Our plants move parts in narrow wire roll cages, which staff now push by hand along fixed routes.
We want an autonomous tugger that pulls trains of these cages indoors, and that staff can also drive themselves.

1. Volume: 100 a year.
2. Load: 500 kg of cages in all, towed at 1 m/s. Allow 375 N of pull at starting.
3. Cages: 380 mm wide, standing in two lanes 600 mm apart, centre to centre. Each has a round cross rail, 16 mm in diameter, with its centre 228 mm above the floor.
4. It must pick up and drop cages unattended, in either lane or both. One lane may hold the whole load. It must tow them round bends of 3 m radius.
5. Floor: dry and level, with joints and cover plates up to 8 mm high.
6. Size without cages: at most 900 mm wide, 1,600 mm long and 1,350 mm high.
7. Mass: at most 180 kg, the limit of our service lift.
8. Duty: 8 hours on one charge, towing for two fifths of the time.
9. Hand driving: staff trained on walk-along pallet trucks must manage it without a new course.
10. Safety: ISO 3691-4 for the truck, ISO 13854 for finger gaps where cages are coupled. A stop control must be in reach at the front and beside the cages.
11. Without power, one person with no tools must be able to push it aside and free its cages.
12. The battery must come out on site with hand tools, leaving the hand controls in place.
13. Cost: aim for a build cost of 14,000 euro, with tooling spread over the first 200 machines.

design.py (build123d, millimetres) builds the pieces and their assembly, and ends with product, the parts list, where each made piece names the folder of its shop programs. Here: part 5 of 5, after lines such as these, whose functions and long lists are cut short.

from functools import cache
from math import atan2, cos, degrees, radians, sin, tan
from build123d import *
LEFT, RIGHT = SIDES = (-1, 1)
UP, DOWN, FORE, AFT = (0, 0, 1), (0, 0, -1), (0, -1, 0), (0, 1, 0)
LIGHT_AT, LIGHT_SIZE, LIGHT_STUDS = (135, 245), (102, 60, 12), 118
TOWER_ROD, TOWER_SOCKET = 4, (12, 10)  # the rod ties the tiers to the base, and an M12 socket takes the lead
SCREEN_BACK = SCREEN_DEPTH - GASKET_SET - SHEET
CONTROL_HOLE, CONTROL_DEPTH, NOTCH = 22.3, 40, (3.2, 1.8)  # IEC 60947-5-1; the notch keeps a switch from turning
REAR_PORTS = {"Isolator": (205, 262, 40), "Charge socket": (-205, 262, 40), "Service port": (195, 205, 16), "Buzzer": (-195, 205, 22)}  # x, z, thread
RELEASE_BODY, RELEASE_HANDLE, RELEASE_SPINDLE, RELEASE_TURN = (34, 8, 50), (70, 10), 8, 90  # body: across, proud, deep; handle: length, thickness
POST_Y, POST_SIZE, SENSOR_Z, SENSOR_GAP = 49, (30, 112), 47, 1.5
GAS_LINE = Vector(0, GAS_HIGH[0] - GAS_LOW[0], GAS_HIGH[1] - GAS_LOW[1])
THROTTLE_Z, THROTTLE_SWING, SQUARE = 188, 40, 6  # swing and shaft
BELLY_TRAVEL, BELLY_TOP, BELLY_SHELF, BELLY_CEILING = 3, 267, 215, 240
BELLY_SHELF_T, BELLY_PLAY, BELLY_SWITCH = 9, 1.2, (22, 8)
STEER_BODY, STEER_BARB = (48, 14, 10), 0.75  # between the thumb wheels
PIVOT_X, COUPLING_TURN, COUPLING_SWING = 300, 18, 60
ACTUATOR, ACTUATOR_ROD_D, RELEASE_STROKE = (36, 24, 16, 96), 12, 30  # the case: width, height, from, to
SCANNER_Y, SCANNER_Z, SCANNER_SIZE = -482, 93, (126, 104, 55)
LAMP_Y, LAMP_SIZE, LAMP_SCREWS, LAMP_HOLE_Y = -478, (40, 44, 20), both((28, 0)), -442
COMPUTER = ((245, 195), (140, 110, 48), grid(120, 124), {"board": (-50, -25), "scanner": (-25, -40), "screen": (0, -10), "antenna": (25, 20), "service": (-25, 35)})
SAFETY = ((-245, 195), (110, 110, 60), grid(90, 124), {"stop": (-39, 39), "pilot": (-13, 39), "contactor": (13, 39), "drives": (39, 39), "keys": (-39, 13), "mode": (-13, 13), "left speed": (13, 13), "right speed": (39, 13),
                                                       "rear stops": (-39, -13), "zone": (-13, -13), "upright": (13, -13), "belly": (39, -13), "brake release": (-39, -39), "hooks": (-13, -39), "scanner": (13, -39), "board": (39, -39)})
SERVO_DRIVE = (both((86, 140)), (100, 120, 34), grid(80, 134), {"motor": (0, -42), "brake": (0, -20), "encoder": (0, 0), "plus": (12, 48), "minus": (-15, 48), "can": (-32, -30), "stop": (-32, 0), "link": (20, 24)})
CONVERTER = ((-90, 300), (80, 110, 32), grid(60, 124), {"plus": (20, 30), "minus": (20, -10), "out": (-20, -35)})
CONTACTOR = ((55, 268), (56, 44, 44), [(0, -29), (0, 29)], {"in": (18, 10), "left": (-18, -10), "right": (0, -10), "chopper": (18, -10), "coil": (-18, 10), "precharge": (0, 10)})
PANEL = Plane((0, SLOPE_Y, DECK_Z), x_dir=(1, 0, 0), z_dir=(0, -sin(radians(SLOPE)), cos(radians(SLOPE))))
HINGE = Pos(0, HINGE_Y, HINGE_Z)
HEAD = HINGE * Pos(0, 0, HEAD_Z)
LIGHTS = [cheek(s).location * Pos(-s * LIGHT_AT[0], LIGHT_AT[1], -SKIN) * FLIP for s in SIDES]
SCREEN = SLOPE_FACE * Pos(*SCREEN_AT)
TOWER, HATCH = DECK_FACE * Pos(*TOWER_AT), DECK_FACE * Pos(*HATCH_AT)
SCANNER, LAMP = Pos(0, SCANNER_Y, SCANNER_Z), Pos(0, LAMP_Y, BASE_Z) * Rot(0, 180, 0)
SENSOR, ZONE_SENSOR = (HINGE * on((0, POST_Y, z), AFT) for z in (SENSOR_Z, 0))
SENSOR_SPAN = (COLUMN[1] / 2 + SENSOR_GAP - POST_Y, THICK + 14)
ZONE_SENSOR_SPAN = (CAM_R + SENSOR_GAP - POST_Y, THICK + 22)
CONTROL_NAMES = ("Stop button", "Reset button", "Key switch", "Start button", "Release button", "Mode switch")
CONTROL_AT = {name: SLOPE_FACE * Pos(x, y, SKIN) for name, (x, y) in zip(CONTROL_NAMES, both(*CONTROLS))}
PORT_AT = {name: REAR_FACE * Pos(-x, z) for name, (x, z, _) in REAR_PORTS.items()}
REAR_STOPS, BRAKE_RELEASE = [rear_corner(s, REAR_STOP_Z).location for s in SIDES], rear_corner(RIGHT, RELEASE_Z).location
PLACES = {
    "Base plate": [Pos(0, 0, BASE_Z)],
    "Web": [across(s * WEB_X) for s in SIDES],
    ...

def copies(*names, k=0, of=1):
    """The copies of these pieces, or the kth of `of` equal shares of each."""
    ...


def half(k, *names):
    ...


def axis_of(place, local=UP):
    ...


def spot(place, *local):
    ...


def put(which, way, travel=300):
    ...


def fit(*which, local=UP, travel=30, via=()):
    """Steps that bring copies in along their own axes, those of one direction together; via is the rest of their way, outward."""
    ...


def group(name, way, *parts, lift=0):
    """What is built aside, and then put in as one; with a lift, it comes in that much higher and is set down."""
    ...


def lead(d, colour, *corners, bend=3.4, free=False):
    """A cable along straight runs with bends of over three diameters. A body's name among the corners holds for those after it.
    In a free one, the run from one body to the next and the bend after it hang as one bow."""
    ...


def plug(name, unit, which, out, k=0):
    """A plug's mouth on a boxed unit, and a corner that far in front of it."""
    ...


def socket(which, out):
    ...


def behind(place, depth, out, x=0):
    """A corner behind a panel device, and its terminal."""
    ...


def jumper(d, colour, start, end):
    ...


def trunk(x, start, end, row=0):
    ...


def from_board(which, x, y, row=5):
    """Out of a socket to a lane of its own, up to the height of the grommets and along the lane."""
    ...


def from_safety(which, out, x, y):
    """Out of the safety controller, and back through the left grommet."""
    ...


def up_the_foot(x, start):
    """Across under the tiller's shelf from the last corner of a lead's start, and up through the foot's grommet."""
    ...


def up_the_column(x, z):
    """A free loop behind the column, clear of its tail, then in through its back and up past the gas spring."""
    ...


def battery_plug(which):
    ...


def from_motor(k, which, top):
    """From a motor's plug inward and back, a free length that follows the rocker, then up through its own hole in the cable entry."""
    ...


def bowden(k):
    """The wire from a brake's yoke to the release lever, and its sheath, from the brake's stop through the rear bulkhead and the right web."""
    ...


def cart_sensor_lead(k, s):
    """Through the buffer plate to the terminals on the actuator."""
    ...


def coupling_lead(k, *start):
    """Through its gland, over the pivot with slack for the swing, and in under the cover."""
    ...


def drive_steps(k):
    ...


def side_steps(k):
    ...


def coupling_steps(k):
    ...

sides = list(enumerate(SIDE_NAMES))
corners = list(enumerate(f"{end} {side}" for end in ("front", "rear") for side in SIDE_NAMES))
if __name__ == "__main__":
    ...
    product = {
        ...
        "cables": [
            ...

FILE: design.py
            jumper(5, "purple", plug("Servo drive", SERVO_DRIVE, "link", 20, 0), plug("Servo drive", SERVO_DRIVE, "link", 20, 1)),
            *bowden(0), *bowden(1),
            # Safety controller
            lead(4, "yellow", *from_safety("drives", 20, -206, 150), (-170, 165, 308), *plug("Servo drive", SERVO_DRIVE, "stop", 52)[::-1]),
            lead(4, "yellow", *from_safety("contactor", 20, -232, 290), (-150, 290, 306), *plug("Contactor", CONTACTOR, "coil", 40)[::-1]),
            lead(3, "yellow", *from_safety("pilot", 20, -252, 262), *behind(PORT_AT["Charge socket"], CONTROL_DEPTH, 40, 9)),
            *[lead(4, "green", *from_motor(k, "speed", 314), (-166, y, 314), *from_safety(f"{side} speed", out, x, y)[::-1], free=True) for (k, side), y, out, x in zip(sides, (124, 14), (46, 34), (-194, -182))],
            lead(5, "yellow", *plug("Safety controller", SAFETY, "stop", 85), *behind(CONTROL_AT["Stop button"], CONTROL_DEPTH, 45)),
            lead(5, "yellow", *from_safety("rear stops", 60, -242, 270), *behind(REAR_STOPS[0], CONTROL_DEPTH, 44, 5)),
            lead(5, "yellow", *behind(REAR_STOPS[0], CONTROL_DEPTH, 22, -5)[::-1], *[(s * 236, 390, 300) for s in SIDES], *behind(REAR_STOPS[1], CONTROL_DEPTH, 22, 5)),
            lead(3, "yellow", *from_safety("brake release", 72, -212, 262), (-212, 262, 182), (200, 290, 182), *behind(BRAKE_RELEASE, RELEASE_BODY[2], 30, -7)),
            lead(4, "yellow", *plug("Safety controller", SAFETY, "keys", 110), *behind(CONTROL_AT["Key switch"], CONTROL_DEPTH, 50)),
            lead(4, "yellow", *plug("Safety controller", SAFETY, "mode", 72), (120, -296, 190), *behind(CONTROL_AT["Mode switch"], CONTROL_DEPTH, 40)),
            *[lead(3, "yellow", *up_the_foot(x, plug("Safety controller", SAFETY, which, out)), spot(HINGE, x, POST_Y + end + 16, z), *[spot(sensor, 0, 0, end + reach) for reach in (16, 0)])
              for which, x, out, sensor, z, end in (("upright", 44, 38, SENSOR, SENSOR_Z, SENSOR_SPAN[1]), ("zone", 50, 50, ZONE_SENSOR, 0, ZONE_SENSOR_SPAN[1]))],
            # The tiller's two leads hang in loops of 200; lowered, they need 150
            lead(4, "yellow", *up_the_foot(37, plug("Safety controller", SAFETY, "belly", 26)), *up_the_column(29, 22),
                 *[spot(HEAD, *p) for p in ((15, 14, -40), (15, 14, 152), (*BELLY_SWITCH, 178), (*BELLY_SWITCH, BELLY_SHELF - BELLY_SHELF_T))]),
            lead(5, "black", *up_the_foot(30, [*from_board("tiller", 180, -236), (140, -236, 268)]), *up_the_column(23, 30), *[spot(HEAD, *p) for p in ((6, 10, -40), (6, 10, THROTTLE_Z - 15))]),
            lead(1.5, "grey", "tiller", *[spot(HEAD, *p) for p in ((0, -14, 176), (0, -20, 176), (0, -21, 164), (0, -26.5, 162))]),
            lead(1.5, "grey", "tiller", *[spot(HEAD, *p) for p in ((-5, 8, THROTTLE_Z - 15), (-5, 8, 165), (-5, 19.5, 165), (-5, 19.5, THROTTLE_Z - STEER_BODY[1] / 2))]),
            # Computer
            *[lead(6, colour, *plug(name, unit, "scanner", out), (s * 25, -250, 134), *[spot(SCANNER, s * 25, SCANNER_SIZE[1] / 2 + y, SCANNER_SIZE[2] / 2) for y in (60, 12)])
              for s, colour, name, unit, out in ((LEFT, "yellow", "Safety controller", SAFETY, 32), (RIGHT, "blue", "Computer", COMPUTER, 44))],
            lead(5, "blue", *plug("Computer", COMPUTER, "screen", 70), (70, -276, 195), *behind(SCREEN * Pos(40, 48), SCREEN_BACK, 45)),
            lead(3, "black", *plug("Computer", COMPUTER, "antenna", 90), *behind(PLACES["Antenna"][0], 14, 40)),
            lead(5, "blue", *plug("Computer", COMPUTER, "service", 20), *trunk(220, -226, 262, -5), *behind(PORT_AT["Service port"], 24, 80)),
            # I/O board
            lead(6, "grey", *from_board("supply", 186, -15), (192, 130, 312), (140, 205, 312), (-110, 205, 312), *plug("Converter", CONVERTER, "out", 50)[::-1]),
            lead(5, "purple", *from_board("drives", 198, 110), (160, 176, 308), (20, 176, 308), (-70, 160, 302), *plug("Servo drive", SERVO_DRIVE, "can", 50)[::-1]),
            lead(4, "purple", *from_board("battery", 210, -85, 18), *battery_plug("can")[::-1]),
            lead(5, "grey", *socket("safety", 58), (220, -50, 250), *trunk(253, -85, -226, 5), (300, -226, 280), (300, -226, 140), (-100, -226, 146), *plug("Safety controller", SAFETY, "board", 20)[::-1]),
            lead(5, "yellow", *from_board("hooks", 250, -238, -5), (310, -238, 270), (310, -238, 127), (-175, -238, 127), *plug("Safety controller", SAFETY, "hooks", 26)[::-1]),
            lead(5, "purple", *from_board("computer", 243, -250), *plug("Computer", COMPUTER, "board", 32)[::-1]),
            lead(4, "grey", *from_board("screen", 216, -266), (140, -266, 250), (-30, -266, 230), *behind(SCREEN * Pos(-30, 48), SCREEN_BACK, 45)),
            lead(4, "grey", *from_board("buttons", 225, -300), *behind(CONTROL_AT["Release button"], CONTROL_DEPTH, 50)),
            *[lead(3, "grey", *behind(CONTROL_AT[a], CONTROL_DEPTH, 14, x)[::-1], *behind(CONTROL_AT[b], CONTROL_DEPTH, 14, x)) for a, b, x in (("Key switch", "Reset button", -6), ("Release button", "Start button", -6))],
            # The tower's lead has a loop of 400 to spare, so that the deck comes off far enough to unplug it
            lead(4, "grey", *from_board("tower", 189, -246), (140, -246, 276), (-130, -276, 276), (-130, -276, 90), (-100, -300, 90), (-100, -300, 254), (-165, -280, 254), *behind(TOWER, TOWER_SOCKET[1], 58)),
            lead(3, "grey", *from_board("lamp", 234, -284), (140, -284, 235), (0, -284, 150), (0, -284, 70), (0, LAMP_HOLE_Y, 70), *[spot(LAMP, 0, y, LAMP_SIZE[2] / 2) for y in (LAMP_HOLE_Y - LAMP_Y, LAMP_SIZE[1] / 2)]),
            lead(3, "grey", *from_board("left light", 198, -256), (140, -256, 284), (-100, -232, 284), (-200, -250, 250), (-250, -340, 250), *[spot(LIGHTS[0], 0, 18, LIGHT_SIZE[2] + reach) for reach in (30, 0)]),
            lead(3, "grey", *from_board("right light", 207, -290), (215, -320, 250), *[spot(LIGHTS[1], 0, 18, LIGHT_SIZE[2] + reach) for reach in (30, 0)]),
            lead(3, "grey", *from_board("buzzer", 252, 310), (200, 378, 316), (-160, 378, 316), (-160, 340, 250), *behind(PORT_AT["Buzzer"], CONTROL_DEPTH, 30)),
            coupling_lead(0, *from_board("left coupling", 230, 300), (190, 356, 316), (-252, 356, 316), (-252, 310, 280), (-252, 310, 228)),
            coupling_lead(1, *from_board("right coupling", 241, 262)),
            *[cart_sensor_lead(k, s) for k, _ in sides for s in SIDES],
        ],
        "order": [
            *group("frame", UP, put("Base plate", UP), put("Web", UP), put("Front bulkhead", UP), put("Rear bulkhead", UP), put("Sill", UP), put("Board wall", UP), put("Battery tray", UP), put("Rail", UP),
                   put("Clamp lug", UP), put("Ballast", UP), put(half(0, "Caster shelf"), FORE), put(half(1, "Caster shelf"), AFT), put("Tow plate", AFT), put("Slot baffle", FORE), put("Tiller shelf", UP)),
            *fit("Trunk grommet", "Lamp grommet"),
            *[step for k, _ in corners for step in put(copies("Caster plate", "Caster fork", "Caster wheel", k=k, of=4), DOWN)],
            *fit("Caster screw"), *fit("Block dowel", local=DOWN),
            *[step for k, side in sides for step in group(f"{side} block", DOWN, put(half(k, "Pivot block"), UP), fit(*half(k, "Pivot bush")))],
            *fit("Block screw", "Spring rod", "Droop buffer", "Board spacer", "IO board", "Board screw"),
            *drive_steps(0), *drive_steps(1),
            *fit("Rocker spring", "Spring cap", "Preload nut"),
            *fit("Computer", "Safety controller", "Controller screw", travel=80, via=[(0, 0, 300)]),
            *fit("Spot lamp", "Lamp screw"),
            *group("scanner", UP, put("Scanner stand", UP), put(copies("Scanner", "Scanner hood"), UP), fit("Scanner screw")),
            *fit("Stand screw"),
            *group("electrics", UP, fit("Electrical plate", "Plate nut", "Servo drive", "Converter", "Contactor", "Precharge unit", "Brake chopper", "Main fuse", "Charge fuse", "Busbar", "Unit screw")),
            *fit("Plate screw", "Cable entry", "Battery"),
            *group("battery clamp", UP, put("Battery clamp", UP), put("Battery pad", DOWN)),
            *fit("Clamp screw"),
            *group("nose", FORE, put("Lower nose", UP), put("Upper nose", UP), fit("Cleat", local=AFT), put("Joint strip", AFT), put("Panel", UP), fit("Light stud", local=DOWN), fit("Cheek light", "Light nut", "Screen frame"),
                   put(copies("Screen", "Screen gasket", "Screen glass"), PANEL.z_dir), fit("Screen clamp", local=DOWN), fit("Screen screw"),
                   put("Control plate", PANEL.z_dir), put(copies("Stop button", "Stop mushroom", of=3), PANEL.z_dir), fit(*CONTROL_NAMES[1:], *copies("Ring nut")[:6], "Antenna", "Antenna nut")),
            *fit("Cleat screw"),
            *group("rear cover", AFT, put("Rear cover", UP), *[put(copies("Stop button", "Stop mushroom", k=k + 1, of=3), axis_of(REAR_STOPS[k])) for k, _ in sides],
                   put(copies("Brake release", "Release handle"), axis_of(BRAKE_RELEASE)), fit(*REAR_PORTS, "Cable gland", "Large ring nut", "Port nut", *copies("Ring nut")[6:], "Gland nut")),
            *fit("Rear screw"),
            *group("foot", UP, put("Foot plate", UP), put("Foot cheek", UP), put("Switch post", UP), fit("Foot grommet", "Stop dowel", "Stop block", "Stop screw"),
                   *[put(half(k, "Tiller buffer", "Buffer stud"), UP) for k, _ in sides]),
            *fit("Foot screw"),
            *group("tiller", UP, fit("Column", "Hinge sleeve", "Hinge bush", "Column grommet"), put("Zone cam", AFT), fit("Cam screw"),
                   put(copies("Gas spring tube", "Gas spring rod"), -GAS_LINE.normalized()), fit("Eye spacer", "Gas pin"), fit("Gas clip", local=(-1, 0, 0)),
                   put("Stem", UP), fit("Stem screw"), put(copies("Throttle sensor", "Throttle rotor"), AFT), fit("Throttle screw"), put("Throttle shaft", (1, 0, 0)),
                   *[group(f"{side} thumb wheel", (SIDES[k], 0, 0), put(half(k, "Thumb wheel"), UP), fit(*half(k, "Throttle bush", "Thumb insert"))) for k, side in sides], fit("Thumb set screw"),
                   *[group(f"{side} grip", AFT, put(half(k, "Grip core"), AFT), put(half(k, "Grip"), (SIDES[k], 0, 0))) for k, side in sides], fit("Grip screw"),
                   group("front shell", FORE, fit("Front shell", "Shell insert", "Horn button", "Belly post", "Post screw"), put(copies("Belly switch", "Belly plunger"), UP), fit("Belly nut", "Horn nut", travel=12, via=[(0, 100, 0)])),
                   fit("Belly spring"), put("Belly button", UP),
                   group("back shell", AFT, fit("Back shell", "Steering rocker")), fit("Shell screw")),
            *fit("Hinge pin"), *fit("Hinge clip", local=(-1, 0, 0)), *fit("Gas dowel", "Dowel set screw", "Upright sensor", "Zone sensor", "Sensor nut"),
            # Every lead is plugged into the I/O board through the open right side, before its lid goes on
            *fit("Board lid", local=(1, 0, 0), travel=2, via=[(1, 0, 0), (0, 0, 300)]), *fit("Lid screw", travel=10),
            *group("deck", AFT, fit("Deck", "Disc nut", "Hatch nut", "Tower nut"), put(copies("Tower base", "Amber tier", "Red tier", "Tower cap"), UP),
                   fit("Tower screw", "Deck disc", "Disc sleeve", "Disc screw", "Rim sleeve", "Rim screw", "Hatch", "Hatch screw"), lift=12),
            *fit("Deck screw"),
            *group("tow beam", AFT, put("Back plate", AFT), put("Beam stub", AFT), put("Tow beam", AFT), put("Centring lug", AFT), fit("Pivot post", "Swing stop", "Beam cap", *half(0, "Spring anchor"))),
            *fit("Tow bolt"),
            *coupling_steps(0), *coupling_steps(1),
            *fit("Retainer-3", "Retainer-4", "Retainer screw-3", "Retainer screw-4"),
            *put("Centring spring", DOWN),
            *side_steps(0), *side_steps(1),
            *fit("Side screw"), *put("Left guard", DOWN), *put("Right guard", DOWN), *fit("Guard sleeve", "Guard screw"),
        ],
        "show": [
            {"light": True, "move": {"roll": 400, "left swing": -45, "right swing": -45}, "seconds": 1},
            {"move": {"roll": 750, "left swing": -COUPLING_TURN, "right swing": -COUPLING_TURN}, "seconds": 0.9},
            {"move": {"left release": RELEASE_STROKE, "right release": RELEASE_STROKE}, "seconds": 3},
            {"move": {"roll": 1000}, "seconds": 0.6},
            {"move": {"tiller": 60}, "seconds": 0.8},
            {"move": {"throttle": 35, "roll": 1300}, "seconds": 0.7},
            {"move": {"throttle": 0, "belly button": BELLY_TRAVEL}, "seconds": 0.2},
            {"move": {"roll": 1180}, "seconds": 0.4},
            {"move": {"belly button": 0, "tiller": 0}, "seconds": 0.7},
        ],
        "spec": {"grams": 156000, "volts": 51.2, "run_hours": 8},
    }
